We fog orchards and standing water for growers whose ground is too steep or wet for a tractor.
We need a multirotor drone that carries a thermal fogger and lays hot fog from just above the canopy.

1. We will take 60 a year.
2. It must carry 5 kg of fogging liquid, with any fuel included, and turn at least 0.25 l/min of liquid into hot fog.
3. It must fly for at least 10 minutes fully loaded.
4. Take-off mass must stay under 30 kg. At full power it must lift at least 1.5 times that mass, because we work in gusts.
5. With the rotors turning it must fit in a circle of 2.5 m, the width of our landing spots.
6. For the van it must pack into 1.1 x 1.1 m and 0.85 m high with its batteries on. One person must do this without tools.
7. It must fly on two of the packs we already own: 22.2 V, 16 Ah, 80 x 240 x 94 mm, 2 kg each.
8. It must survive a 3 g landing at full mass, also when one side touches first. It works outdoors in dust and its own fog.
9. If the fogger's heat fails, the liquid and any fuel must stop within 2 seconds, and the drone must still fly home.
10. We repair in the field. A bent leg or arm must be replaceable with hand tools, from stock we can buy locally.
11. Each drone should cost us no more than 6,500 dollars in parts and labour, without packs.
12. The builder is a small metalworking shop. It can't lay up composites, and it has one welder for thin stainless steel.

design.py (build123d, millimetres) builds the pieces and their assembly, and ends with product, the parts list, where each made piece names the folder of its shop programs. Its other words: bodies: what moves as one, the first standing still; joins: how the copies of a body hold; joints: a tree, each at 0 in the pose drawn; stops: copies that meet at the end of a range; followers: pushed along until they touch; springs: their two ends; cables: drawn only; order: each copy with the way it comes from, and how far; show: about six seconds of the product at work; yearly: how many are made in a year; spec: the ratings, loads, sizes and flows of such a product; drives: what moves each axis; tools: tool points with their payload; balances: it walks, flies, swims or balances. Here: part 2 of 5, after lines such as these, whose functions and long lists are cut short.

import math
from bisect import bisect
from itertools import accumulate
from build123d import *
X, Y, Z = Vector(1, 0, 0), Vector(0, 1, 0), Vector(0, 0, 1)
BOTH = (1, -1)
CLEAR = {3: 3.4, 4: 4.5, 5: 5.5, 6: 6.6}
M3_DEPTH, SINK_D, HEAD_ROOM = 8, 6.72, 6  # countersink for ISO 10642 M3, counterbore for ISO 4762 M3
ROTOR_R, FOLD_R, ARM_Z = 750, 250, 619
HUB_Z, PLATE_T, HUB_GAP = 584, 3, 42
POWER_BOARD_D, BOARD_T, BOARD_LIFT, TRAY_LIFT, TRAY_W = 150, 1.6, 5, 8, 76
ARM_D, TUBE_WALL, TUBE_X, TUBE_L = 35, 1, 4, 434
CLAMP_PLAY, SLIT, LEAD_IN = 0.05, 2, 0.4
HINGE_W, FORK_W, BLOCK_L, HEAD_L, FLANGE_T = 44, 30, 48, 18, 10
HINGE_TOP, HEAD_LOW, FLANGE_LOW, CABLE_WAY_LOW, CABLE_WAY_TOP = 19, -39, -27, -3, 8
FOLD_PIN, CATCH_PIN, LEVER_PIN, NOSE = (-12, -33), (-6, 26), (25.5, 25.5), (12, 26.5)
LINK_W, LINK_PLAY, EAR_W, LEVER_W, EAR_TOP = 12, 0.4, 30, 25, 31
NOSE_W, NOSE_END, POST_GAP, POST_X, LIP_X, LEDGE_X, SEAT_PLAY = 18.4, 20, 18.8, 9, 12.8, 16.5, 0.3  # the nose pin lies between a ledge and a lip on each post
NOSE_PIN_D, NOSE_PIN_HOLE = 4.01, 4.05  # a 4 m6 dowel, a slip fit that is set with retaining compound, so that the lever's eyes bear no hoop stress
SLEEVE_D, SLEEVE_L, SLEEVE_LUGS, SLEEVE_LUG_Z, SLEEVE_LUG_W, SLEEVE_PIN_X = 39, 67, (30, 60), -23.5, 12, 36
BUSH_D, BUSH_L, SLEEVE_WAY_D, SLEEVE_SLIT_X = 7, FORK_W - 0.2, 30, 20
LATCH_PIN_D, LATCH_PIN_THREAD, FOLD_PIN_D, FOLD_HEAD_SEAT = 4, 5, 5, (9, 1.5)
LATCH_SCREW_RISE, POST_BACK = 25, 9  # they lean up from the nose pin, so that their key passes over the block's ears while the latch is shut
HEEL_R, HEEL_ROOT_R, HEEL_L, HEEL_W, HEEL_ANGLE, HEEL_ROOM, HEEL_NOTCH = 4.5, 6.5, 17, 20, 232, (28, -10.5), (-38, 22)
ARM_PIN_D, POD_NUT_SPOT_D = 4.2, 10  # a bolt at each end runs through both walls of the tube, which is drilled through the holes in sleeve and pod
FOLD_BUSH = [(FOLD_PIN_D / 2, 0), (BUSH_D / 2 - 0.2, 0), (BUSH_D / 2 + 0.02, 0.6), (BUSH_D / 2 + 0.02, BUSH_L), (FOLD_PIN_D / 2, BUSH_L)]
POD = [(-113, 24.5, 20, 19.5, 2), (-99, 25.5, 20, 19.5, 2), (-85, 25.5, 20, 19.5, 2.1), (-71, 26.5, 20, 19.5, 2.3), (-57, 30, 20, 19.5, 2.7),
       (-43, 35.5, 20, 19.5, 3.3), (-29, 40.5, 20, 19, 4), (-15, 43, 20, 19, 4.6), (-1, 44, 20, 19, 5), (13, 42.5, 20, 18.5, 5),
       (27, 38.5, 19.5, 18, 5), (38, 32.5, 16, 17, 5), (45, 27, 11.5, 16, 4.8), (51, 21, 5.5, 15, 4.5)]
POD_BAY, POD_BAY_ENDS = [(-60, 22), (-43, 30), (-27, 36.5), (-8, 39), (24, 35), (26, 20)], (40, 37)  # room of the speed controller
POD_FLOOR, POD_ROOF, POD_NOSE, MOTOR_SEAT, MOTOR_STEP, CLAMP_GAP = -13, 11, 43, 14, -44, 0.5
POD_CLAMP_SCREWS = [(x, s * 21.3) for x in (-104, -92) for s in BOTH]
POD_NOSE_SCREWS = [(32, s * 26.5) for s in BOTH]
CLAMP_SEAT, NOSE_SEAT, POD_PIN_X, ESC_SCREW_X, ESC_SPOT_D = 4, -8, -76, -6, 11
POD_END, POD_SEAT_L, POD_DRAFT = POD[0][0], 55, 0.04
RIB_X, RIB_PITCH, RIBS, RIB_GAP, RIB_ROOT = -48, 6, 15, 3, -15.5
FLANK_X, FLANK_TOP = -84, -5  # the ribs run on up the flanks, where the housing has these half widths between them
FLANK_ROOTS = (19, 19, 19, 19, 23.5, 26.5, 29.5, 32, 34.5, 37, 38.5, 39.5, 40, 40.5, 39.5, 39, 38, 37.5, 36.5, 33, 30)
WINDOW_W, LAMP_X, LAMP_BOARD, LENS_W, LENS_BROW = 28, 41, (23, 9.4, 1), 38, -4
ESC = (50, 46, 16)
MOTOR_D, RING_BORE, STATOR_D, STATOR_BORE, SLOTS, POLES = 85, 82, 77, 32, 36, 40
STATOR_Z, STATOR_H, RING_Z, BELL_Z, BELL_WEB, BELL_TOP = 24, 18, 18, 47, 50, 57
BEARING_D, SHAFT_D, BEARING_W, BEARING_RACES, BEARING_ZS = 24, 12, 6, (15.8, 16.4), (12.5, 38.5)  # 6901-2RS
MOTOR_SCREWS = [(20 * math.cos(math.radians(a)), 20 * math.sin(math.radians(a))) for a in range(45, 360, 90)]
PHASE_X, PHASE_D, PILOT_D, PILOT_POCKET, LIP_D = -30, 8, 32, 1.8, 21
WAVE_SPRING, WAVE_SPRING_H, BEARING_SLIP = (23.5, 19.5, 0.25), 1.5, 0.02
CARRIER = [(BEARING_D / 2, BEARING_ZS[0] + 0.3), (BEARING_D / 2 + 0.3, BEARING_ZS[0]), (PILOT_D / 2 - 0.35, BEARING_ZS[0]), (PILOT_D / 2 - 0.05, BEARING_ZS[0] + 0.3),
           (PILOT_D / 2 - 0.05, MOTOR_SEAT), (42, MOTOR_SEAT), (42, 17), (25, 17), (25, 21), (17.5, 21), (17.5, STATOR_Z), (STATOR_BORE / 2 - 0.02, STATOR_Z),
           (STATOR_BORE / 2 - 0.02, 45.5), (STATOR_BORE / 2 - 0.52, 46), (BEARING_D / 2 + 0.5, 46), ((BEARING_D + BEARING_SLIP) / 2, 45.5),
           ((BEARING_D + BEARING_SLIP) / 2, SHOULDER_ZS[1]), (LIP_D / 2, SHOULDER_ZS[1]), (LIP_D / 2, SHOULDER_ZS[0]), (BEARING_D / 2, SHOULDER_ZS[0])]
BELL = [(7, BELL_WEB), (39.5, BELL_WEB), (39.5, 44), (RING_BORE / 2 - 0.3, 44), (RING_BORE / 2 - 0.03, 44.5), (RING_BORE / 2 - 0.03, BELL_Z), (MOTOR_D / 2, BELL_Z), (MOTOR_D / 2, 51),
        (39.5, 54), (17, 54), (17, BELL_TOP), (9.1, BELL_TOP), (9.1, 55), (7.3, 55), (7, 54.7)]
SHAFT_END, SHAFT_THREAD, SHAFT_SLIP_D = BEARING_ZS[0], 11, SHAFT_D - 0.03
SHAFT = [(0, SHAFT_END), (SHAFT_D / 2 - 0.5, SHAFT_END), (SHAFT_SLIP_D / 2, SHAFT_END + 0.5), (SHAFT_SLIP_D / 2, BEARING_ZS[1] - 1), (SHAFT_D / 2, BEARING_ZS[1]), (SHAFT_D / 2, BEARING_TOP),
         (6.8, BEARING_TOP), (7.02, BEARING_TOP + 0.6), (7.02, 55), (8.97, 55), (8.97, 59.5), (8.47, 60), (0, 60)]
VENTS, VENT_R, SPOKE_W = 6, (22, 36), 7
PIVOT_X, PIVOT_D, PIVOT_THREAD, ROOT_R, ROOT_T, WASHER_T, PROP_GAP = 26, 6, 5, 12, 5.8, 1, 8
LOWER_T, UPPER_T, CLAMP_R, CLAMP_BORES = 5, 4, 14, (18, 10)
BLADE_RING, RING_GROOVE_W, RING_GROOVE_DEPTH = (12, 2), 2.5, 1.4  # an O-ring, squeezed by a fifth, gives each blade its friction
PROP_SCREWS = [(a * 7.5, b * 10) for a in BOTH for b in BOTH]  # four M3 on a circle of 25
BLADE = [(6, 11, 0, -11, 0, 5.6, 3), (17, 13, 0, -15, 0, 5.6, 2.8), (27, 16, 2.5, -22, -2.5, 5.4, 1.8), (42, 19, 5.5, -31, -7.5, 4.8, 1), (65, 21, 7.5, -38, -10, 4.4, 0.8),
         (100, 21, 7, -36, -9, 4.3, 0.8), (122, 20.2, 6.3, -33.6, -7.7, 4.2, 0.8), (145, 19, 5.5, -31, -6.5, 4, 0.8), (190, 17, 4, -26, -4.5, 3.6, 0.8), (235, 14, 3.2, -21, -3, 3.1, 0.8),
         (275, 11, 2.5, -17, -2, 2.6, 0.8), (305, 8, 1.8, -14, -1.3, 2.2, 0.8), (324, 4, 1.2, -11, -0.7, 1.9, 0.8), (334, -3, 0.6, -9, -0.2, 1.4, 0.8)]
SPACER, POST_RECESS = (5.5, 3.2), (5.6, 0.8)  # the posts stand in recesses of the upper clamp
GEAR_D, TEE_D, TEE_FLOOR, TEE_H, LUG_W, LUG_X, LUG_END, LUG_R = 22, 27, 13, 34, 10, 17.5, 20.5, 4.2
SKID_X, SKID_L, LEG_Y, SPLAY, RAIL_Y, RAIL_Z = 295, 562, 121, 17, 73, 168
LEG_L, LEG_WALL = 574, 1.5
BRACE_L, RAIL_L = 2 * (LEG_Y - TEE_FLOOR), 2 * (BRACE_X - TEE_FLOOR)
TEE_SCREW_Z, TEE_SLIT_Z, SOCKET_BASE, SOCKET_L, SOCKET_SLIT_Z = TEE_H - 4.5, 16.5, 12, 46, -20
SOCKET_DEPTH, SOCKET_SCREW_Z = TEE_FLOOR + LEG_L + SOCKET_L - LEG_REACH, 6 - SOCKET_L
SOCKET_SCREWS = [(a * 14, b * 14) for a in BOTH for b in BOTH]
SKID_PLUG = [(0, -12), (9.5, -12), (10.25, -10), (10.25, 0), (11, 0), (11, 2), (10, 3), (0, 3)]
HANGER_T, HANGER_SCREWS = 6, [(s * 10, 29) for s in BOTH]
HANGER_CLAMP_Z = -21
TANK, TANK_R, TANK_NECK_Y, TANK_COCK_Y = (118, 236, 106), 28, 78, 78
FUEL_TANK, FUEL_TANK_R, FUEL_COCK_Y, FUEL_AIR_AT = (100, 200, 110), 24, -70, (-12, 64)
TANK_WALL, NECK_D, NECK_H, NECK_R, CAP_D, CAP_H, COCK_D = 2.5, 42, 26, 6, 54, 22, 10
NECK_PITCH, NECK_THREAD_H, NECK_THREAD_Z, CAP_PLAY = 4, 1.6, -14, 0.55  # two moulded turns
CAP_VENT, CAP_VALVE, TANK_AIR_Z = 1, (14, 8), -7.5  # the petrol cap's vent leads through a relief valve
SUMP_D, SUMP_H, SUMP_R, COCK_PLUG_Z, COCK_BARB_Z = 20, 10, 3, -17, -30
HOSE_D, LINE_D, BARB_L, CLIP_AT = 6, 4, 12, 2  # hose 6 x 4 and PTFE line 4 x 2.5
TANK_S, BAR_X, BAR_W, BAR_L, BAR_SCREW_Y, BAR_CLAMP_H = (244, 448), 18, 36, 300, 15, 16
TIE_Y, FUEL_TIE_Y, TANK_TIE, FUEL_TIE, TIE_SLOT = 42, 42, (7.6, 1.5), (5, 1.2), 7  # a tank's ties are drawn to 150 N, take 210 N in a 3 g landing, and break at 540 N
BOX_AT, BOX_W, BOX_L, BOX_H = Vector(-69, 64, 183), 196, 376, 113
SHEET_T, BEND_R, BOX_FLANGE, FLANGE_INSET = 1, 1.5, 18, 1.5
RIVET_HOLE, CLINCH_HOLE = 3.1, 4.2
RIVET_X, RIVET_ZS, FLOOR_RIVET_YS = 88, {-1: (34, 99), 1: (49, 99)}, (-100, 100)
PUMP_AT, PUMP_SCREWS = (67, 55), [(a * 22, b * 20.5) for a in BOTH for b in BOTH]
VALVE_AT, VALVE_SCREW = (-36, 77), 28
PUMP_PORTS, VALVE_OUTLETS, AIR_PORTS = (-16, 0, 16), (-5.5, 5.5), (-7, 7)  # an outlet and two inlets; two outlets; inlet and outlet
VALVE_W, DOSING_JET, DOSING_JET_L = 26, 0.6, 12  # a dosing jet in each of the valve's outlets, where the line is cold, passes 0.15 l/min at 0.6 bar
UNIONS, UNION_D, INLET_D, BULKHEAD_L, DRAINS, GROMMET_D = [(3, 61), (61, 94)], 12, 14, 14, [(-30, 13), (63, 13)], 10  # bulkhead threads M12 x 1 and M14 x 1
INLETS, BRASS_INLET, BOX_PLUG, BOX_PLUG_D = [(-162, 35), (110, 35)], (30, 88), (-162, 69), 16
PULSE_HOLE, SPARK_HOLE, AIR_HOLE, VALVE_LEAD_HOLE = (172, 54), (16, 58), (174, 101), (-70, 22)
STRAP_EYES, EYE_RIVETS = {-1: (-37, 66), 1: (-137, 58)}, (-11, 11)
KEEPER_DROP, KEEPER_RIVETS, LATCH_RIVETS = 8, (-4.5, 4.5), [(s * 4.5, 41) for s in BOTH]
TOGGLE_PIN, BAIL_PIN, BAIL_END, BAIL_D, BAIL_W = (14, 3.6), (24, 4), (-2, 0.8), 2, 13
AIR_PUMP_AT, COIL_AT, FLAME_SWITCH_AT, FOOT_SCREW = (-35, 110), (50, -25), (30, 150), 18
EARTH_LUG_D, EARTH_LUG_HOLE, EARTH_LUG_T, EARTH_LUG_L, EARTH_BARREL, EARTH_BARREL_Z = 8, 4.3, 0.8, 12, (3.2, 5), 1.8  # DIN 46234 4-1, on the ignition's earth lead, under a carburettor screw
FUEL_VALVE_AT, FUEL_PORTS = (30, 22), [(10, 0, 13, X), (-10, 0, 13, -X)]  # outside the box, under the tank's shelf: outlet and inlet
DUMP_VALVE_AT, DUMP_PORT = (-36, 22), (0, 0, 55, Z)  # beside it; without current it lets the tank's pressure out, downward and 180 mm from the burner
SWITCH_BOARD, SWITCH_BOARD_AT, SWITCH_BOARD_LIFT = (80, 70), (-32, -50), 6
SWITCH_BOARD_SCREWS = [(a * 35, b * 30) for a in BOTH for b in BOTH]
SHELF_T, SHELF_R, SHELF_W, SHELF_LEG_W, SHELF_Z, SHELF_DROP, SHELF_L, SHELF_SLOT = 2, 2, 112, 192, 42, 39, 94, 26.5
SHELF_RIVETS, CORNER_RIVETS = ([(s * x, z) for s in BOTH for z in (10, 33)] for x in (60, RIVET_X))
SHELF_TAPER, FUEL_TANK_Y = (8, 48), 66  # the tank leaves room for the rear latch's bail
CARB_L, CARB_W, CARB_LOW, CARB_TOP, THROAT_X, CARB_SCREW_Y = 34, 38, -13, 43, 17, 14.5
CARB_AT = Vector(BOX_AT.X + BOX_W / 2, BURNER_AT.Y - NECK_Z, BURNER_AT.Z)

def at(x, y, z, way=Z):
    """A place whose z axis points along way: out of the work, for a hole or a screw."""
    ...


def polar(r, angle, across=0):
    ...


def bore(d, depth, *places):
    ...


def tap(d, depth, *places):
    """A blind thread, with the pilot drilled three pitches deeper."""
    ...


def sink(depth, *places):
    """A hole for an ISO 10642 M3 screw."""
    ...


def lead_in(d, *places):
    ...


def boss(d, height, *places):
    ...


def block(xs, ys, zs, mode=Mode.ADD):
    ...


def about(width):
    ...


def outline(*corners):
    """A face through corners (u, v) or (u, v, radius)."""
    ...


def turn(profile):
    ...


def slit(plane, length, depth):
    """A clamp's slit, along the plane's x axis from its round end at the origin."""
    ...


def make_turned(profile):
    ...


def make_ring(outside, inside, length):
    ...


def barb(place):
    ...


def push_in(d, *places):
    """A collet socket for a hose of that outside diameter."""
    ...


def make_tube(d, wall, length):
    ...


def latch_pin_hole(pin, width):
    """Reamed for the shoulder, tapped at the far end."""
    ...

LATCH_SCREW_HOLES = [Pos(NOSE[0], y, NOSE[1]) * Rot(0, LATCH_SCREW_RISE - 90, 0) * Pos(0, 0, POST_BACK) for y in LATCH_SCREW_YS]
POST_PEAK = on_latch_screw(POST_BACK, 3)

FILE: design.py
def make_arm_sleeve():
    r = SLEEVE_D / 2
    with BuildPart() as sleeve:
        with BuildSketch(Plane.YZ) as barrel:
            Circle(r)
            Rectangle(SLEEVE_LUG_W, 4 - SLEEVE_LUG_Z, align=(Align.CENTER, Align.MAX))
            fillet([v for v in barrel.vertices() if -r < v.Y < -1], 6.5)
        extrude(amount=SLEEVE_L)
        keel = [(FLANGE_T, -40), (FLANGE_T, -r, 3.5)]
        for x in SLEEVE_LUGS:
            keel += [(x - 4, -r, 3.2), (x - 4, SLEEVE_LUG_Z - 3.9, 3.5), (x + 4, SLEEVE_LUG_Z - 3.9, 3.5), (x + 4, -r, 3.2)]
        extrude(Plane.XZ * outline(*keel, (SLEEVE_L + 2, -r), (SLEEVE_L + 2, -40)), r, both=True, mode=Mode.SUBTRACT)
        with BuildSketch(Plane.YZ):
            with Locations((0, (r + 0.5 + FLANGE_LOW - 1) / 2)):
                RectangleRounded(HINGE_W, r + 1.5 - FLANGE_LOW, 3)
        extrude(amount=FLANGE_T)
        with BuildSketch(Plane.YZ) as pad:
            Circle(r)
            Rectangle(EAR_W, r + 0.5, align=(Align.CENTER, Align.MIN))
            fillet([v for v in pad.vertices() if 1 < v.Y < r - 1], 6.5)
        extrude(amount=LEDGE_X)
        ledge, lip = (NOSE[1] + v for v in about(LATCH_PIN_D + SEAT_PLAY))
        post = outline((0, r), (LEDGE_X, r), (LEDGE_X, ledge - 0.5), (LEDGE_X - 1, ledge), (POST_X, ledge, 2), (POST_X, lip, 2), (LIP_X - 0.4, lip), (LIP_X, lip + 0.4), (LIP_X, EAR_TOP, 1.5),
                       POST_PEAK, (0, POST_PEAK[1] - POST_PEAK[0] / math.tan(math.radians(LATCH_SCREW_RISE))))
        extrude(Plane.XZ * post, EAR_W / 2, both=True)
        block((0, LEDGE_X), about(POST_GAP), (r + 0.5, POST_PEAK[1]), Mode.SUBTRACT)
        with BuildSketch(Plane.XZ) as knuckle:
            with Locations(FOLD_PIN):
                Circle(5.5)
            add(outline((FOLD_PIN[0] - 2.5, FOLD_PIN[1] + 4.8), (FOLD_PIN[0] + 2.3, FOLD_PIN[1] - 4.9), (FLANGE_T, FLANGE_LOW - 1), (1, FLANGE_LOW + 10), (0, FLANGE_LOW + 10), (0, FLANGE_LOW + 7, 3.2)))
        extrude(amount=BUSH_L / 2 - 0.2, both=True)
        with BuildSketch(Plane.XZ) as heel:
            root, flank = Vector(FOLD_PIN), math.degrees(math.acos((HEEL_ROOT_R - HEEL_R) / HEEL_L))
            with BuildLine():
                back = CenterArc(root, HEEL_ROOT_R, HEEL_ANGLE + flank, 360 - 2 * flank)
                tip = CenterArc(root + polar(HEEL_L, HEEL_ANGLE), HEEL_R, HEEL_ANGLE - flank, 2 * flank)
                Line(back @ 1, tip @ 0)
                Line(tip @ 1, back @ 0)
            make_face()
            add(knuckle.sketch)
            fillet([heel.vertices().sort_by_distance(root + polar(HEEL_ROOT_R, a))[0] for a in (85, -30)], 3.2)
        extrude(amount=HEEL_W / 2, both=True)
        bore(BUSH_D, FORK_W, at(FOLD_PIN[0], FORK_W / 2, FOLD_PIN[1], Y))
        bore(ARM_D + CLAMP_PLAY, SLEEVE_L - TUBE_X, at(SLEEVE_L, 0, 0, X))
        lead_in(ARM_D + CLAMP_PLAY, at(SLEEVE_L, 0, 0, X))
        bore(SLEEVE_WAY_D, TUBE_X, at(TUBE_X, 0, 0, X))
        slit(Plane((SLEEVE_SLIT_X, 0, -30), x_dir=X, z_dir=-Z), SLEEVE_L, 20)
        for x in SLEEVE_LUGS:
            bore(HEAD_ROOM, 4, at(x, -SLEEVE_LUG_W / 2 - 4, SLEEVE_LUG_Z, -Y))
            bore(CLEAR[3], 10, at(x, -10, SLEEVE_LUG_Z, -Y))
            bore(3, 10, at(x, 10, SLEEVE_LUG_Z, Y))
        bore(ARM_PIN_D, 4, *[at(SLEEVE_PIN_X, s * r, 0, s * Y) for s in BOTH])
        bore(3, POST_BACK, *LATCH_SCREW_HOLES)
    return sleeve.part


def make_fold_bush():
    return make_turned(FOLD_BUSH)


def make_latch_link():
    """The horseshoe is the latch's spring, and the set screws stretch it to about 700 N. It is drawn unstretched, with the screws that far into the nose pin"""
    with BuildPart() as link:
        with BuildSketch(Plane.XZ):
            add(outline((-10.5, 21.5, 4.4), (4.5, 21.5, 3), (4.5, 39, 6.4), (17.5, 39, 6.4), (17.5, 21, 6), (30.5, 21, 4.4), (30.5, 29.5, 3), (26, 32, 3.2), (26, 47.5, 13), (-3.5, 47.5, 13),
                        (-3.5, 30.5, 3.2), (-10.5, 30.5, 3.6)))
            with Locations(CATCH_PIN, LEVER_PIN):
                Circle(LATCH_PIN_D / 2, mode=Mode.SUBTRACT)
        extrude(amount=LINK_W / 2, both=True)
    return link.part


def make_latch_lever():
    """It turns about its hardened nose pin, which is seated in the sleeve's posts, and the link's pin comes to lie 1.4 past the dead centre."""
    rest, tip = SLEEVE_D / 2, NOSE[0] - LATCH_PIN_D
    with BuildPart() as lever:
        side = outline((tip, 23.2, 3.4), (24, 20.5), (32, rest), (44, rest, 6), (56, 35.5, 4), (63, 36.5), (63, 39), (51, 40, 4), (41, 30, 4), (tip, 30, 3.4))
        extrude(Plane.XZ * side, LEVER_W / 2, both=True)
        for s in BOTH:
            block((tip, NOSE_END), (s * NOSE_W / 2, s * LEVER_W / 2), (rest, EAR_TOP), Mode.SUBTRACT)
        w = (LINK_W + LINK_PLAY) / 2
        extrude(outline((0, -w), (36, -w, 3.5), (36, w, 3.5), (0, w)), 50, mode=Mode.SUBTRACT)
        latch_pin_hole(LEVER_PIN, LEVER_W)
        bore(NOSE_PIN_HOLE, NOSE_W, at(NOSE[0], NOSE_W / 2, NOSE[1], Y))
    return lever.part


TUBE_BOLTS = [(SLEEVE_PIN_X, Y), (ROTOR_R + POD_PIN_X - FOLD_R, Z)]
TUBE_BOLT_HOLES = [Pos(x - TUBE_X, 0, 0) * at(*way * ARM_D / 2, way) for x, way in TUBE_BOLTS]


def make_arm_tube():
    with BuildPart() as tube:
        with BuildSketch(Plane.YZ):
            Circle(ARM_D / 2)
            Circle(ARM_D / 2 - TUBE_WALL, mode=Mode.SUBTRACT)
        extrude(amount=TUBE_L)
        bore(ARM_PIN_D, ARM_D, *TUBE_BOLT_HOLES)
    return tube.part


# ---------------------------------------------------------------- pod and motor
def half_section(x, half, high, fullness):
    turns = [k * math.pi / 400 for k in range(401)]
    lean, rise = POD_DRAFT * abs(high), [abs(math.sin(t)) ** (2 / fullness) if 0 < k < 400 else 0 for k, t in enumerate(turns)]
    fine = [Vector(x, (half - lean * r) * math.copysign(abs(math.cos(t)) ** (2 / fullness), math.cos(t)), high * r) for t, r in zip(turns, rise)]
    run = [0, *accumulate((b - a).length for a, b in zip(fine, fine[1:]))]
    spots = [(bisect(run, s := run[-1] * k / 14) - 1, s) for k in range(1, 14)]
    points = [fine[0], *(fine[i] + (fine[i + 1] - fine[i]) * ((s - run[i]) / (run[i + 1] - run[i])) for i, s in spots), fine[-1]]
    ways = [Vector(0, -lean, s * high).normalized() * (run[-1] / 14) for s in BOTH]
    return Wire([Edge.make_spline(points, ways, parameters=list(range(15)), scale=False), Edge.make_line(fine[-1], fine[0])])


def pod_skin(side):
    return Solid.make_loft([half_section(x, half, top if side > 0 else -low, n) for x, half, top, low, n in POD])


def pod_bay(end):
    rows = POD_BAY + [(end, POD_BAY[-1][1])]
    return outline(*[(x, -y, 5.5) for x, y in rows], *[(x, y, 5.5) for x, y in rows[::-1]])


def tube_seat():
    bore(ARM_D + CLAMP_PLAY, POD_SEAT_L + 1, at(POD_END - 1, 0, 0, -X))
    lead_in(ARM_D + CLAMP_PLAY, at(POD_END, 0, 0, -X))


FLANK_GROOVES = [(FLANK_X + k * RIB_PITCH, s * (root + RIB_GAP / 2)) for s in BOTH for k, root in enumerate(FLANK_ROOTS)]


def make_pod_base():
    with BuildPart() as pod:
        add(pod_skin(-1))
        block((POD_NOSE, 60), about(100), (-30, 1), Mode.SUBTRACT)
        extrude(pod_bay(POD_BAY_ENDS[0]), POD_FLOOR, mode=Mode.SUBTRACT)
        block((POD_NOSE - 6, POD_NOSE), about(WINDOW_W), (POD_FLOOR, 1), Mode.SUBTRACT)
        tube_seat()
        with Locations(*[(RIB_X + k * RIB_PITCH, 0, RIB_ROOT) for k in range(RIBS)]):
            Box(RIB_GAP, 100, 10, align=(Align.CENTER, Align.CENTER, Align.MAX), mode=Mode.SUBTRACT)
        with BuildSketch(Plane.XY.offset(FLANK_TOP)), Locations(*[(x, y + math.copysign(5, y)) for x, y in FLANK_GROOVES]):
            SlotCenterToCenter(10, RIB_GAP, rotation=90)
        extrude(amount=-20, mode=Mode.SUBTRACT)
        bore(ESC_SPOT_D, 10, at(ESC_SCREW_X, 0, RIB_ROOT - 10, -Z))
        bore(CLEAR[5], 10, at(ESC_SCREW_X, 0, POD_FLOOR))
        bore(3, 20, *[at(x, y, 0) for x, y in POD_CLAMP_SCREWS])
        bore(CLEAR[3], 20, *[at(x, y, 0) for x, y in POD_NOSE_SCREWS])
        bore(HEAD_ROOM, 20, *[at(x, y, NOSE_SEAT) for x, y in POD_NOSE_SCREWS])
        bore(ARM_PIN_D, 10, at(POD_PIN_X, 0, -10))
    return pod.part


def make_pod_top():
    with BuildPart() as pod:
        add(pod_skin(1))
        block((MOTOR_STEP, 60), about(100), (MOTOR_SEAT, 30), Mode.SUBTRACT)
        block((POD_END - 1, POD_END + POD_SEAT_L + 4), about(100), (-1, CLAMP_GAP), Mode.SUBTRACT)
        extrude(pod_bay(POD_BAY_ENDS[1]), POD_ROOF, mode=Mode.SUBTRACT)
        tube_seat()
        bore(PILOT_D, PILOT_POCKET, at(0, 0, MOTOR_SEAT))
        bore(LIP_D, 10, at(0, 0, MOTOR_SEAT))
        bore(PHASE_D, 10, at(PHASE_X, 0, MOTOR_SEAT))
        bore(CLEAR[4], 10, *[at(x, y, MOTOR_SEAT) for x, y in MOTOR_SCREWS])
        bore(CLEAR[3], 20, *[at(x, y, 20) for x, y in POD_CLAMP_SCREWS])
        bore(POD_NUT_SPOT_D, 2, at(POD_PIN_X, 0, POD[2][3] + 2))
        bore(ARM_PIN_D, 10, at(POD_PIN_X, 0, 25))
        with BuildSketch(Plane.XY.offset(CLAMP_SEAT)):
            with Locations(*[(x, y + math.copysign(5, y)) for x, y in POD_CLAMP_SCREWS]):
                SlotCenterToCenter(10, HEAD_ROOM, rotation=90)
        extrude(amount=20, mode=Mode.SUBTRACT)
        tap(3, M3_DEPTH, *[at(x, y, 0, -Z) for x, y in POD_NOSE_SCREWS])
    return pod.part


def make_lens():
    top, low = -0.2, POD_FLOOR + 0.2
    with BuildPart() as lens:
        half = [(POD_NOSE + 0.2, 25), (POD_NOSE + 1.4, 25), (POD[-1][0] - 1, 20, 6)]
        face = outline(*[(x, -y, *r) for x, y, *r in half], (POD[-1][0] + 1, 0, 60), *half[::-1])
        extrude(Plane.XY.offset(top) * face, low - 1.5 - top)
        for s in BOTH:
            block((POD_NOSE, POD[-1][0]), (s * LENS_W / 2, s * LENS_W), (low - 2, LENS_BROW), Mode.SUBTRACT)
        block((POD_NOSE - 5, POD_NOSE + 1), about(WINDOW_W - 0.4), (low, top))
        block((POD_NOSE - 6, POD_NOSE - 3.7), about(WINDOW_W + 4), (low, top))
        block((POD_NOSE - 6, LAMP_X + LAMP_BOARD[2]), about(LAMP_BOARD[0] + 0.4), [POD_FLOOR / 2 + v for v in about(LAMP_BOARD[1] + 0.4)], Mode.SUBTRACT)
        block((POD_NOSE - 6, POD_NOSE + 5), about(LAMP_BOARD[0] - 1.6), [POD_FLOOR / 2 + v for v in about(LAMP_BOARD[1] - 1)], Mode.SUBTRACT)
    return lens.part


def make_lamp_board():
    with BuildPart() as board:
        block(about(LAMP_BOARD[0]), about(LAMP_BOARD[1]), (0, LAMP_BOARD[2]))
    return board.part


def make_speed_controller():
    l, w, h = ESC
    with BuildPart() as esc:
        block(about(l), about(w), (0, 8))
        fillet(esc.edges().filter_by(Axis.Z), 5)
        boss(10, 24, *[at(s * 16, -12, h - 5, Y) for s in BOTH])  # capacitors
        block(about(14), about(18), (8, 12))
        bore(5, 9, at(0, 0, 0, -Z))
    return esc.part


def make_stator_carrier():
    with BuildPart() as carrier:
        turn(CARRIER)
        bore(4, 8, *[at(x, y, MOTOR_SEAT, -Z) for x, y in MOTOR_SCREWS])
        bore(PHASE_D, 4, at(PHASE_X, 0, MOTOR_SEAT, -Z))
    return carrier.part


def make_stator():
    with BuildPart() as stator:
        with BuildSketch():
            Circle(26)
            with PolarLocations(31.5, SLOTS):
                Rectangle(STATOR_D - 63.2, 2)
            Circle(STATOR_BORE / 2, mode=Mode.SUBTRACT)
        extrude(amount=STATOR_H)
        with Locations((0, 0, STATOR_H / 2)), PolarLocations(31.5, SLOTS):  # coils
            Box(10, 4.2, STATOR_H + 5)
    return stator.part


def make_magnet_ring():
    with BuildPart() as ring:
        add(make_ring(MOTOR_D, RING_BORE, BELL_Z - RING_Z))
        with Locations((0, 0, STATOR_Z + STATOR_H / 2 - RING_Z)), PolarLocations(RING_BORE / 2 - 0.9, POLES):
            Box(2.2, 5, STATOR_H + 2)
    return ring.part


def make_bell():
    with BuildPart() as bell:
        turn(BELL)
        with BuildSketch(Plane.XY.offset(BELL_WEB)) as vents:
            Circle(VENT_R[1])
            Circle(VENT_R[0], mode=Mode.SUBTRACT)
            with PolarLocations(30, VENTS, 30):
                Rectangle(30, SPOKE_W, mode=Mode.SUBTRACT)
            fillet(vents.vertices(), 3.5)
        extrude(amount=10, mode=Mode.SUBTRACT)
        bore(3, 8, *[at(x, y, BELL_TOP) for x, y in PROP_SCREWS])
    return bell.part


def make_motor_shaft():
    with BuildPart() as shaft:
        turn(SHAFT)
        tap(5, SHAFT_THREAD, at(0, 0, SHAFT_END, -Z))
    return shaft.part


def make_bearing_ring(outer):
    with BuildPart() as ring:
        add(make_ring(BEARING_D, BEARING_RACES[1], BEARING_W) if outer else make_ring(BEARING_RACES[0], SHAFT_D, BEARING_W))
        with Locations((0, 0, BEARING_W / 2)):
            Torus(sum(BEARING_RACES) / 4, 0.8 + 0.02 * outer, mode=Mode.SUBTRACT if outer else Mode.ADD)
    return ring.part


def make_wave_spring():
    """Three waves, pressed from 3 mm to the height of their room."""
    outside, inside, t = WAVE_SPRING
    rim = lambda d: Edge.make_spline([(*polar(d / 2, a), (WAVE_SPRING_H - t) * (1 - math.cos(math.radians(3 * a))) / 2) for a in range(0, 360, 15)], periodic=True)
    with BuildPart() as spring:
        extrude(Face.make_surface_from_curves(rim(outside), rim(inside)), t, dir=Z)
    return spring.part


# ---------------------------------------------------------------- propeller
def clamp_sketch():
    with BuildSketch() as sketch:
        SlotCenterToCenter(2 * PIVOT_X, 2 * CLAMP_R - 2)
        Circle(17)
        fillet([v for v in sketch.vertices() if 1 < abs(v.X) < 17], 12)
    return sketch.sketch


def make_lower_clamp():
    with BuildPart() as clamp:
        extrude(clamp_sketch(), LOWER_T)
        bore(CLAMP_BORES[0], LOWER_T, at(0, 0, LOWER_T))
        bore(CLEAR[3], LOWER_T, *[at(x, y, LOWER_T) for x, y in PROP_SCREWS])
        bore(PIVOT_THREAD, LOWER_T, *[at(s * PIVOT_X, 0, LOWER_T) for s in BOTH])
    return clamp.part


def make_upper_clamp():
    with BuildPart() as clamp:
        extrude(clamp_sketch(), UPPER_T)
        bore(CLAMP_BORES[1], UPPER_T, at(0, 0, UPPER_T))
        sink(UPPER_T, *[at(x, y, UPPER_T) for x, y in PROP_SCREWS])
        bore(*POST_RECESS, *[at(x, y, 0, -Z) for x, y in PROP_SCREWS])
        bore(PIVOT_D, UPPER_T, *[at(s * PIVOT_X, 0, UPPER_T) for s in BOTH])
        with BuildSketch(), GridLocations(2 * PIVOT_X, 0, 2, 1):
            Circle((sum(BLADE_RING) + RING_GROOVE_W) / 2)
            Circle((sum(BLADE_RING) - RING_GROOVE_W) / 2, mode=Mode.SUBTRACT)
        extrude(amount=RING_GROOVE_DEPTH, mode=Mode.SUBTRACT)
    return clamp.part


def make_clamp_post():
    return make_ring(*SPACER, PROP_GAP + POST_RECESS[1])


def make_blade_washer():
    return make_ring(20, PIVOT_D + 0.3, WASHER_T)


def aerofoil(x, lead_y, lead_z, trail_y, trail_z, thick, edge, hand):
    lead, trail = Vector(x, hand * lead_y, lead_z), Vector(x, hand * trail_y, trail_z)
    stations = ((0, 0), (0.04, 0.42), (0.14, 0.8), (0.32, 1), (0.55, 0.85), (0.8, 0.45), (1, 0))
    upper, lower = ([lead + (trail - lead) * s + Z * (way * edge / 2 + share * t * (thick - edge)) for s, t in stations] for way, share in ((1, 0.5 + min(x / 120, 0.35)), (-1, min(x / 120, 0.35) - 0.5)))
    steps = [0, 0.08, 0.19, 0.36, 0.57, 0.8, 1]
    return Wire([Edge.make_spline(upper, parameters=steps), Edge.make_line(upper[-1], lower[-1]), Edge.make_spline(lower, parameters=steps), Edge.make_line(lower[0], upper[0])])


def make_blade(hand=1):
    with BuildPart() as blade:
        add(Solid.make_loft([aerofoil(*row, hand) for row in BLADE]))
        with BuildSketch():
            with Locations((2, 0)):
                SlotCenterToCenter(4, 2 * ROOT_R)
        extrude(amount=ROOT_T / 2, both=True, taper=2)
        bore(PIVOT_D + 0.2, ROOT_T, at(0, 0, ROOT_T / 2))
        lead_in(PIVOT_D + 0.2, *[at(0, 0, s * ROOT_T / 2, s * Z) for s in BOTH])
    return blade.part


def make_left_blade():
    return make_blade(1)


def make_right_blade():
    return make_blade(-1)


# ---------------------------------------------------------------- landing gear
def lug_sketch():
    """A tube's collar with its clamping lug toward +x."""
    with BuildSketch() as sketch:
        Circle(TEE_D / 2)
        Rectangle(LUG_END, LUG_W, align=(Align.MIN, Align.CENTER))
        fillet([v for v in sketch.vertices() if 1 < v.X < TEE_D / 2], LUG_R)
    return sketch.sketch


def lug_holes(place):
    """Clearance on the head's side, thread beyond the slit."""
    bore(CLEAR[3], LUG_W / 2, place)
    bore(3, LUG_W, place)


def make_tee():
    r = TEE_D / 2
    with BuildPart() as tee:
        extrude(Plane.XZ * lug_sketch(), r, both=True)
        block(about(TEE_D), about(TEE_D), (LUG_W / 2, r))
        block((-r, 0), about(TEE_D), (0, r))
        extrude(Plane.XY.offset(r) * lug_sketch(), TEE_H - r)
        extrude(Plane.XZ * outline((r, LUG_W / 2), (r, r), (r + 0.5, r), (r + 0.5, TEE_SCREW_Z - 4.5), (LUG_END + 1, TEE_SCREW_Z - 4.5), (LUG_END + 1, LUG_W / 2)), r, both=True, mode=Mode.SUBTRACT)
        bore(GEAR_D + CLAMP_PLAY, TEE_D, at(0, r, 0, Y))
        bore(GEAR_D + CLAMP_PLAY, TEE_H - TEE_FLOOR, at(0, 0, TEE_H))
        lead_in(GEAR_D + CLAMP_PLAY, at(0, 0, TEE_H), *[at(0, s * r, 0, s * Y) for s in BOTH])
        block((0, LUG_END), about(TEE_D), about(SLIT), Mode.SUBTRACT)
        slit(Plane((LUG_END, 0, TEE_SLIT_Z), x_dir=Z, z_dir=X), TEE_H, 12)
        lug_holes(at(LUG_X, 0, -LUG_W / 2, -Z))
        lug_holes(at(LUG_X, -LUG_W / 2, TEE_SCREW_Z, -Y))
    return tee.part


def make_leg_socket():
    """Built about the leg's axis; its top face lies against the hub."""
    top = Plane(Rot(0, SPLAY, 0))
    with BuildPart() as socket:
        extrude(Plane.XY.offset(-SOCKET_BASE) * outline((-24, -20, 4), (LUG_END, -20, 4), (LUG_END, 20, 4), (-24, 20, 4)), 2 * SOCKET_BASE)
        split(bisect_by=top, keep=Keep.BOTTOM)
        extrude(Plane.XY.offset(-SOCKET_L) * lug_sketch(), SOCKET_L - SOCKET_BASE)
        bore(GEAR_D + CLAMP_PLAY, SOCKET_DEPTH, at(0, 0, -SOCKET_L, -Z))
        lead_in(GEAR_D + CLAMP_PLAY, at(0, 0, -SOCKET_L, -Z))
        slit(Plane((LUG_END, 0, SOCKET_SLIT_Z), x_dir=-Z, z_dir=X), SOCKET_L, 12)
        lug_holes(at(LUG_X, -LUG_W / 2, SOCKET_SCREW_Z, -Y))
        bore(4, 20, *[top.location * Pos(x, y) for x, y in SOCKET_SCREWS])
    return socket.part


def make_leg():
    return make_tube(GEAR_D, LEG_WALL, LEG_L)


def make_skid():
    return make_tube(GEAR_D, TUBE_WALL, SKID_L)


def make_brace():
    return make_tube(GEAR_D, TUBE_WALL, BRACE_L)


def make_rail():
    return make_tube(GEAR_D, TUBE_WALL, RAIL_L)


def make_skid_plug():
    return make_turned(SKID_PLUG)


def make_hanger():
    w, low = LUG_W / 2, HANGER_CLAMP_Z - 4
    with BuildPart() as hanger:
        extrude(outline((-w, low), (w, low), (w, -16, 3.2), (16, -9, 10), (16, 35, 4), (-16, 35, 4), (-16, -9, 10), (-w, -16, 3.2)), HANGER_T)
        bore(GEAR_D + CLAMP_PLAY, HANGER_T, at(0, 0, HANGER_T))
        lead_in(GEAR_D + CLAMP_PLAY, at(0, 0, HANGER_T), at(0, 0, 0, -Z))
        block(about(SLIT), (low, 0), (0, HANGER_T), Mode.SUBTRACT)
        bore(4, HANGER_T, *[at(x, y, HANGER_T) for x, y in HANGER_SCREWS])
        lug_holes(at(w, HANGER_CLAMP_Z, HANGER_T / 2, X))
    return hanger.part


def make_bar_clamp():
    """Its lug points inboard, its pad carries the tank bar."""
    with BuildPart() as clamp:
        extrude(lug_sketch(), BAR_CLAMP_H / 2, both=True)
        extrude(outline((-BAR_X, -19), (-7, -19, 2), (-7, 19, 2), (-BAR_X, 19)), BAR_CLAMP_H / 2, both=True)
        fillet([e for e in clamp.edges().filter_by(Axis.Z) if abs(e.center().X + 7) < 0.01 and abs(e.center().Y) < 13], 3.2)
        bore(GEAR_D + CLAMP_PLAY, BAR_CLAMP_H, at(0, 0, BAR_CLAMP_H / 2))
        lead_in(GEAR_D + CLAMP_PLAY, *[at(0, 0, s * BAR_CLAMP_H / 2, s * Z) for s in BOTH])
        block((0, LUG_END), about(SLIT), about(BAR_CLAMP_H), Mode.SUBTRACT)
        lug_holes(at(LUG_X, -LUG_W / 2, 0, -Y))
        tap(3, M3_DEPTH, *[at(-BAR_X, s * BAR_SCREW_Y, 0, -X) for s in BOTH])
    return clamp.part


BAR_HOLES = [a * LEG_Y + b * BAR_SCREW_Y for a in BOTH for b in BOTH]


def make_tank_bar():
    with BuildPart() as bar:
        with BuildSketch():
            RectangleRounded(BAR_L, BAR_W, 4)
        extrude(amount=PLATE_T)
        sink(PLATE_T, *[at(x, 0, PLATE_T) for x in BAR_HOLES])
    return bar.part


# ---------------------------------------------------------------- tanks
def tank_body(size, radius, neck_y, cock_y, inset=0):
    with BuildPart() as body:
        Box(*(v - 2 * inset for v in size))
        fillet(body.edges(), radius - inset)
        boss(NECK_D - 2 * inset, NECK_H + 20, at(0, neck_y, size[2] / 2 - 20))
        fillet([e for e in body.edges(Select.NEW) if e.center().Z < size[2] / 2 + 1], NECK_R + inset)
        boss(SUMP_D - 2 * inset, SUMP_H + 20 - inset, at(0, cock_y, 20 - size[2] / 2, -Z))
        fillet(body.edges(Select.NEW), SUMP_R + inset)
        fillet(body.edges().sort_by(Axis.Z)[0], SUMP_R - inset)
    return body.part


def neck_turn(play=0):
    """One turn of the neck's thread, from z = 0 upward."""
    root, crest = NECK_D / 2 - 0.3, NECK_D / 2 + NECK_THREAD_H + play
    with BuildPart() as ridge:
        sweep(Plane.XZ * outline((root, -1.3 - play / 2), (crest, -0.4 - play / 2), (crest, 0.4 + play / 2), (root, 1.3 + play / 2)), Edge.make_helix(NECK_PITCH, NECK_PITCH, NECK_D / 2), is_frenet=True)
    return ridge.part


def tank_skin(size, radius, neck_y, cock_y):
    with BuildPart() as skin:
        add(tank_body(size, radius, neck_y, cock_y))
        for k in range(2):
            add(Pos(0, neck_y, size[2] / 2 + NECK_H + NECK_THREAD_Z + k * NECK_PITCH) * Rot(0, 0, 90) * neck_turn())
    return skin.part


def make_tank(size=TANK, radius=TANK_R, neck_y=TANK_NECK_Y, cock_y=TANK_COCK_Y, inlets=()):
    with BuildPart() as tank:
        add(tank_skin(size, radius, neck_y, cock_y))
        add(tank_body(size, radius, neck_y, cock_y, TANK_WALL), mode=Mode.SUBTRACT)
        bore(COCK_D, 2 * TANK_WALL, at(0, cock_y, -size[2] / 2 - SUMP_H, -Z), *[at(x, y, size[2] / 2) for x, y in inlets])
    return tank.part


def make_fuel_tank():
    return make_tank(FUEL_TANK, FUEL_TANK_R, 0, FUEL_COCK_Y, [FUEL_AIR_AT])

def make_tank_cap():
    with BuildPart() as cap:
        turn([(NECK_D / 2 + CAP_PLAY, 3 - CAP_H), (CAP_D / 2, 3 - CAP_H), (CAP_D / 2 - 1, 3, 2.5), (CAP_VENT / 2, 3), (CAP_VENT / 2, 0), (NECK_D / 2 + CAP_PLAY, 0)])
        for k in range(-2, 2):
            add(Pos(0, 0, NECK_THREAD_Z + (k + 0.25) * NECK_PITCH) * Rot(0, 0, 180) * neck_turn(CAP_PLAY), mode=Mode.SUBTRACT)
        with PolarLocations(CAP_D / 2 + 7, 8):
            Cylinder(9.5, 2 * CAP_H, mode=Mode.SUBTRACT)
    return cap.part


def make_fuel_cap():
    """The valve under its vent opens at 15 kPa."""
    with BuildPart() as cap:
        add(make_tank_cap())
        boss(*CAP_VALVE, at(0, 0, 0, -Z))
        bore(4, CAP_VALVE[1] / 2, at(0, 0, -CAP_VALVE[1], -Z))
    return cap.part


STEM_IN_GROMMET = [(2, 8), (3, 8), (3.9, 5), (3.9, 4), (3.5, 4), (3.5, -1.5)]


def make_cock():
    with BuildPart() as cock:
        turn([*STEM_IN_GROMMET, (9, -1.5), (9, -5), (6, -5), (6, -9), (8, -9), (8, -25), (5, -27), (5, COCK_BARB_Z), (1.25, COCK_BARB_Z), (1.25, -27), (2, -27)])
        barb(at(0, 0, COCK_BARB_Z, -Z))
        boss(12, 7, at(4, 0, COCK_PLUG_Z, X))
        bore(8, 16, at(11, 0, COCK_PLUG_Z, X))
    return cock.part


def make_cock_handle():
    """With its plug, drawn open."""
    with BuildPart() as handle:
        boss(7.95, 19, at(-5, 0, COCK_PLUG_Z, X))
        extrude(Plane.YZ.offset(14) * outline(*[(y, COCK_PLUG_Z + z, 3) for y, z in ((-4, -13), (4, -13), (4, 13), (-4, 13))]), 5)
        bore(4, 10, at(0, 0, COCK_PLUG_Z + 5))
    return handle.part


def make_tank_air_valve():
    """The pump's air comes in at -x through a check valve, and +x is open to the dump valve. A float in the stem shuts both if the aircraft tips over"""
    with BuildPart() as valve:
        turn([(0, 16), (3, 16), *STEM_IN_GROMMET[1:], (6, -1.5), (6, -13, 3), (0, -13)])
        for s in BOTH:
            boss(HOSE_D + 5, 8, at(0, 0, TANK_AIR_Z, s * X))
            push_in(HOSE_D, at(s * 8, 0, TANK_AIR_Z, s * X))
    return valve.part


def make_hose_clip():
    with BuildPart() as clip:
        add(make_ring(HOSE_D + 1.2, HOSE_D, 5))
        block((HOSE_D / 2 + 0.2, HOSE_D / 2 + 3), about(3), (0, 5))
    return clip.part


def make_tie(size, radius, bar, width, thickness):
    """A cable tie round a tank and the corners of what carries it."""
    with BuildSketch() as loop:
        RectangleRounded(size[0], size[2], radius)
        add(outline(*bar))
        centres = [Vector(a * (size[0] / 2 - radius), b * (size[2] / 2 - radius)) for a in BOTH for b in BOTH]
        for corner in (Vector(c) for c in bar[:2]):
            centre = min(centres, key=lambda c: (c - corner).length)
            spread = math.degrees(math.acos(radius / (corner - centre).length))
            touch = max((centre + (corner - centre).normalized().rotate(Axis.Z, s * spread) * radius for s in BOTH), key=lambda p: (p - (Vector(bar[0]) + Vector(bar[1])) / 2).length)
            add(outline(tuple(corner)[:2], tuple(touch)[:2], tuple(centre)[:2], (0, 0)))
    with BuildPart() as tie:
        with BuildSketch(Plane.XZ):
            add(Face(loop.sketch.face().outer_wire().offset_2d(thickness)))
            add(loop.sketch, mode=Mode.SUBTRACT)
        extrude(amount=width / 2, both=True)
        block((size[0] / 2 + 0.1, size[0] / 2 + 6), about(width + 3), (14, 22))  # head
    return tie.part


def make_tank_tie():
    x = -TANK[0] / 2
    return make_tie(TANK, TANK_R, [(x - PLATE_T, -BAR_W / 2), (x - PLATE_T, BAR_W / 2), (x + 1, BAR_W / 2), (x + 1, -BAR_W / 2)], *TANK_TIE)


def make_fuel_tie():
    z, front, rear = -FUEL_TANK[2] / 2, SHELF_SLOT + TIE_SLOT / 2 - FUEL_TANK_Y, SHELF_L - FUEL_TANK_Y
    return make_tie(FUEL_TANK, FUEL_TANK_R, [(front, z - SHELF_T), (rear, z - SHELF_T), (rear, z + 9), (front, z + 9)], *FUEL_TIE)


# ---------------------------------------------------------------- fogger box
def channel(half, leg):
    """The section of a sheet bent to a U that stands on v = 0."""
    t, r = SHEET_T, BEND_R
    return outline((-half, leg), (-half, 0, r + t), (half, 0, r + t), (half, leg), (half - t, leg), (half - t, t, r), (t - half, t, r), (t - half, leg))


KEEPER_HOLES = [(u, BOX_H + SHEET_T - KEEPER_DROP) for u in KEEPER_RIVETS]
EYE_HOLES = {side: [(y + u, z) for u in EYE_RIVETS] for side, (y, z) in STRAP_EYES.items()}
FUEL_VALVE_HOLES = [(x + s * FOOT_SCREW, z) for x, z in (FUEL_VALVE_AT, DUMP_VALVE_AT) for s in BOTH]
FRONT_RIVETS = [(s * RIVET_X, z) for s in BOTH for z in RIVET_ZS[s]]
REAR_RIVETS = [(s * RIVET_X, z) for s in BOTH for z in RIVET_ZS[1]]  # above the shelf
FLOOR_RIVETS = [(s * RIVET_X, y) for s in BOTH for y in FLOOR_RIVET_YS]
PUMP_HOLES = [(PUMP_AT[0] + x, PUMP_AT[1] + z) for x, z in PUMP_SCREWS]
VALVE_HOLES = [(VALVE_AT[0] + s * VALVE_SCREW, VALVE_AT[1]) for s in BOTH]
FOOT_HOLES = [(x + s * FOOT_SCREW, y) for x, y in (AIR_PUMP_AT, COIL_AT, FLAME_SWITCH_AT) for s in BOTH]
STANDOFF_HOLES = [(SWITCH_BOARD_AT[0] + x, SWITCH_BOARD_AT[1] + y) for x, y in SWITCH_BOARD_SCREWS]
HANGER_HOLES = [(s * RAIL_Y - BOX_AT.Y + y, RAIL_Z - BOX_AT.Z + z) for s in BOTH for y, z in HANGER_SCREWS]
CARB_HOLES = [(CARB_AT.Y - BOX_AT.Y + s * CARB_SCREW_Y, CARB_AT.Z - BOX_AT.Z) for s in BOTH]
# Holes of each face: a diameter and its places
TRAY_ENDS = {-1: [(RIVET_HOLE, FRONT_RIVETS + KEEPER_HOLES), (CLEAR[4], PUMP_HOLES + VALVE_HOLES), (UNION_D, UNIONS), (GROMMET_D, DRAINS)],
             1: [(RIVET_HOLE, REAR_RIVETS + SHELF_RIVETS + CORNER_RIVETS + KEEPER_HOLES), (CLEAR[3], FUEL_VALVE_HOLES), (GROMMET_D, [VALVE_LEAD_HOLE])]}
TRAY_FLOOR = [(RIVET_HOLE, FLOOR_RIVETS), (CLEAR[3], FOOT_HOLES), (CLINCH_HOLE, STANDOFF_HOLES)]
SIDE_HOLES = {-1: [(CLEAR[4], HANGER_HOLES), (RIVET_HOLE, KEEPER_HOLES + EYE_HOLES[-1]), (INLET_D, INLETS + [BRASS_INLET]), (BOX_PLUG_D, [BOX_PLUG])],
              1: [(CLEAR[4], HANGER_HOLES + CARB_HOLES), (RIVET_HOLE, KEEPER_HOLES + EYE_HOLES[1]), (GROMMET_D, [PULSE_HOLE, SPARK_HOLE, AIR_HOLE])]}
LATCHES = [Rot(0, 0, a) * Pos(0, -d / 2, 0) for a, d in ((0, BOX_L), (90, BOX_W), (180, BOX_L), (270, BOX_W))]
LID_HOLES = [tuple((latch * Pos(x, y)).position)[:2] for latch in LATCHES for x, y in LATCH_RIVETS]


def flange_holes(side, end):
    """The tray's holes that also pass a side panel's flange."""
    return [(d, [(x, v) for x, v in places if side * x > BOX_W / 2 - BOX_FLANGE]) for d, places in (TRAY_ENDS[end] if end else TRAY_FLOOR)]


def make_box_tray():
    with BuildPart() as tray:
        extrude(Plane.YZ * channel(BOX_L / 2, BOX_H), BOX_W / 2, both=True)
        for end, holes in TRAY_ENDS.items():
            for d, places in holes:
                bore(d, SHEET_T, *[at(x, end * BOX_L / 2, z, end * Y) for x, z in places])
        for d, places in TRAY_FLOOR:
            bore(d, SHEET_T, *[at(x, y, SHEET_T) for x, y in places])
    return tray.part


def make_box_side(side):
    half_l, half_h, edge = BOX_L / 2 - SHEET_T, (BOX_H - SHEET_T) / 2, SHEET_T + BEND_R
    middle = Vector(side * BOX_W / 2, 0, SHEET_T + half_h)
    with BuildPart() as panel:
        extrude(Plane(middle, x_dir=Y, z_dir=side * Z) * channel(half_l, BOX_FLANGE), half_h - edge - FLANGE_INSET, both=True)
        extrude(Plane(middle, x_dir=Z, z_dir=-side * Y) * channel(half_h, BOX_FLANGE), half_l - edge - FLANGE_INSET, both=True)
        block((middle.X, middle.X - side * SHEET_T), about(2 * (half_l - edge)), (SHEET_T + edge, BOX_H - edge))
        for d, places in SIDE_HOLES[side]:
            bore(d, SHEET_T, *[at(middle.X, y, z, side * X) for y, z in places])
        for end in (-1, 0, 1):
            for d, places in flange_holes(side, end):
                for x, v in places:
                    bore(d, SHEET_T, at(x, end * half_l, v, end * Y) if end else at(x, v, 2 * SHEET_T))
    return panel.part


def make_left_side():
    return make_box_side(-1)


def make_right_side():
    return make_box_side(1)


def make_box_lid():
    with BuildPart() as lid:
        with BuildSketch():
            RectangleRounded(BOX_W, BOX_L, 2)
            with Locations(*LID_HOLES):
                Circle(RIVET_HOLE / 2, mode=Mode.SUBTRACT)
        extrude(amount=SHEET_T)
    return lid.part


SHELF_HOLES = [(RIVET_HOLE, SHELF_RIVETS + CORNER_RIVETS), (CLEAR[3], FUEL_VALVE_HOLES), (GROMMET_D, [VALVE_LEAD_HOLE])]
SHELF_CORNERS = [[(s * SHELF_LEG_W / 2, SHELF_TAPER[0]), (s * SHELF_W / 2, SHELF_TAPER[1]), (s * SHELF_W / 2, SHELF_L), (s * SHELF_LEG_W / 2, SHELF_L)] for s in BOTH]


def make_fuel_shelf():
    t, r, low = SHELF_T, SHELF_R, SHELF_Z - SHELF_DROP
    with BuildPart() as shelf:
        extrude(Plane.YZ * outline((0, low), (t, low), (t, SHELF_Z - t, r), (SHELF_L, SHELF_Z - t), (SHELF_L, SHELF_Z), (0, SHELF_Z, r + t)), SHELF_LEG_W / 2, both=True)
        for corner in SHELF_CORNERS:
            extrude(outline(*corner), SHELF_Z, mode=Mode.SUBTRACT)
        for d, places in SHELF_HOLES:
            bore(d, t, *[at(x, t, z, Y) for x, z in places])
        for s in BOTH:
            block([s * FUEL_TIE_Y + v for v in about(TIE_SLOT)], [SHELF_SLOT + v for v in about(TIE_SLOT)], (low, SHELF_Z), Mode.SUBTRACT)
    return shelf.part


def wire_loop(plane, length, width, d):
    with BuildPart() as loop:
        with BuildSketch(plane) as path:
            RectangleRounded(length, width, d)
        wire = path.sketch.face().outer_wire()
        with BuildSketch(Plane(wire @ 0.1, z_dir=wire % 0.1)) as section:
            Circle(d / 2)
        sweep(section.sketch, wire)
    return loop.part


def toggle_post(y, z):
    extrude(Plane.YZ * outline((y - 3, 1), (y + 3, 1), (y + 2.5, z + 2.5, 2.4), (y - 2.5, z + 2.5, 2.4)), 3.5, both=True)
    boss(2.4, 11, at(-5.5, y, z, X))


def make_latch_base():
    with BuildPart() as base:
        block(about(16), (9, 45), (0, 1))
        toggle_post(*TOGGLE_PIN)
        bore(RIVET_HOLE, 1, *[at(u, v, 1) for u, v in LATCH_RIVETS])
    return base.part


def make_latch_toggle(pin=TOGGLE_PIN, bail_pin=BAIL_PIN):
    y, z = pin
    with BuildPart() as toggle:
        extrude(Plane.YZ * outline((y - 2.5, z - 2.5, 2.4), (y + 5, z - 2.5), (y + 7, 1), (28, 1), (31, 4.5), (37, 6), (37, 7.5), (28, z + 2.5), (y - 2.5, z + 2.5, 2.4)), 5, both=True)
        block(about(7.2), (y - 3, y + 5), (0, 10), Mode.SUBTRACT)
        bore(2.5, 10, at(5, y, z, X))
        bore(BAIL_D + 0.1, 10, at(5, *bail_pin, X))
    return toggle.part


def make_latch_bail(pin=Vector(0, *BAIL_PIN), end=Vector(0, *BAIL_END), width=BAIL_W + 1.5):
    return wire_loop(Plane((pin + end) / 2, x_dir=pin - end, z_dir=X.cross(pin - end)), (pin - end).length, width, BAIL_D)


def keeper_hook(low):
    """It leans over the bail's end."""
    top = BAIL_END[1] + BAIL_D / 2 + 0.3
    extrude(Plane.YZ * outline((0, low), (0, top + 1, 2.1), (-4, top + 1), (-4, top), (-1, top, 1.1), (-1, low)), 4, both=True)


def make_lid_keeper():
    with BuildPart() as keeper:
        extrude(Plane.XZ * outline((-8, -KEEPER_DROP - 4, 2), (8, -KEEPER_DROP - 4, 2), (8, 4 - KEEPER_DROP, 2), (-8, 4 - KEEPER_DROP, 2)), 1)
        keeper_hook(4 - KEEPER_DROP)
        bore(RIVET_HOLE, 1, *[at(x, 0, -KEEPER_DROP, Y) for x in KEEPER_RIVETS])
    return keeper.part


def make_strap_eye():
    with BuildPart() as eye:
        with BuildSketch():
            SlotCenterToCenter(EYE_RIVETS[1] - EYE_RIVETS[0], 10)
        extrude(amount=1)
        boss(6, 9, at(0, -4.5, 3, Y))
        add(wire_loop(Plane((-17, 0, 3.8)), 34, 22, 2.5))
        bore(RIVET_HOLE, 1, *[at(x, 0, 1) for x in EYE_RIVETS])
    return eye.part


def make_liquid_pump():
    with BuildPart() as pump:
        boss(8, 5, *[at(x, y, 0) for x, y in PUMP_SCREWS])
        block(about(52), about(50), (5, 30))
        boss(36, 58, at(0, 0, 30))
        push_in(HOSE_D, *[at(-26, y, 18, -X) for y in PUMP_PORTS])
        bore(4, 9, *[at(x, y, 0, -Z) for x, y in PUMP_SCREWS])
    return pump.part


VALVE_PORTS = [at(-VALVE_W / 2, y, 16, -X) for y in VALVE_OUTLETS]


def make_liquid_valve():
    with BuildPart() as valve:
        block(about(2 * VALVE_SCREW + 10), about(14), (0, 8))
        block(about(VALVE_W), about(22), (0, 24))
        boss(24, 32, at(0, 0, 24))
        push_in(HOSE_D, at(VALVE_W / 2, 0, 16, X))
        bore(5, 7, *VALVE_PORTS)
        bore(4, 8, *[at(s * VALVE_SCREW, 0, 0, -Z) for s in BOTH])
    return valve.part


def foot():
    block(about(2 * FOOT_SCREW + 10), about(16), (0, 7))
    bore(3, 6.5, *[at(s * FOOT_SCREW, 0, 0, -Z) for s in BOTH])


def make_air_pump():
    with BuildPart() as pump:
        boss(28, 70, at(0, -40, 21, Y))
        boss(32, 24, at(0, 10, 21, Y))
        push_in(HOSE_D, *[at(x, 34, 21, Y) for x in AIR_PORTS])
        block(about(16), about(16), (0, 12))
        foot()
    return pump.part


def make_ignition_coil():
    with BuildPart() as coil:
        block(about(28), about(56), (0, 26))
        fillet(coil.edges().filter_by(Axis.Z), 4)
        boss(10, 10, at(0, 14, 26))
        foot()
    return coil.part


def make_earth_lug():
    d, length = EARTH_BARREL
    with BuildPart() as lug:
        boss(EARTH_LUG_D, EARTH_LUG_T, at(0, 0, 0))
        block(about(d), (0, EARTH_LUG_L - length / 2), (0, EARTH_LUG_T))
        boss(d, length, at(0, EARTH_LUG_L - length, EARTH_BARREL_Z, Y))
        bore(EARTH_LUG_HOLE, EARTH_LUG_T, at(0, 0, EARTH_LUG_T))
    return lug.part


def solenoid():
    block(about(20), about(20), (0, 33))
    boss(20, 22, at(0, 0, 33))
    foot()


def make_fuel_valve():
    with BuildPart() as valve:
        solenoid()
        for port in FUEL_PORTS:
            barb(at(*port))
    return valve.part


def make_dump_valve():
    with BuildPart() as valve:
        solenoid()
        barb(at(*DUMP_PORT))
        boss(9, 8, at(0, 10, 16, Y))  # flame arrester in its outlet
    return valve.part


def make_flame_switch():
    with BuildPart() as switch:
        boss(28, 24, at(0, 0, 7))
        boss(LINE_D + 5, 16, at(0, 0, 16, X))
        push_in(LINE_D, at(16, 0, 16, X))
        foot()
    return switch.part


def make_switch_board():
    with BuildPart() as board:
        block(about(SWITCH_BOARD[0]), about(SWITCH_BOARD[1]), (0, BOARD_T))
        bore(3.2, BOARD_T, *[at(x, y, BOARD_T) for x, y in SWITCH_BOARD_SCREWS])
    return board.part


def make_bulkhead(d, head, length, hole):
    """A fitting that passes the sheet from outside, with a thread for its nut, and a socket at each end."""
    r, collet = head / 2 - 1, hole / 2 + 2
    with BuildPart() as fitting:
        turn([(hole / 2, -BULKHEAD_L - 2), (collet, -BULKHEAD_L - 2), (collet, -BULKHEAD_L), (d / 2, -BULKHEAD_L), (d / 2, 0), (r, 0), (r, length - 3), (r - 1, length - 3), (r - 1, length - 1.5),
              (r, length - 1.5), (r, length), (hole / 2, length)])
        with BuildSketch():
            RegularPolygon(head / 2, 6, major_radius=False)
            Circle(hole / 2, mode=Mode.SUBTRACT)
        extrude(amount=length / 3)
    return fitting.part
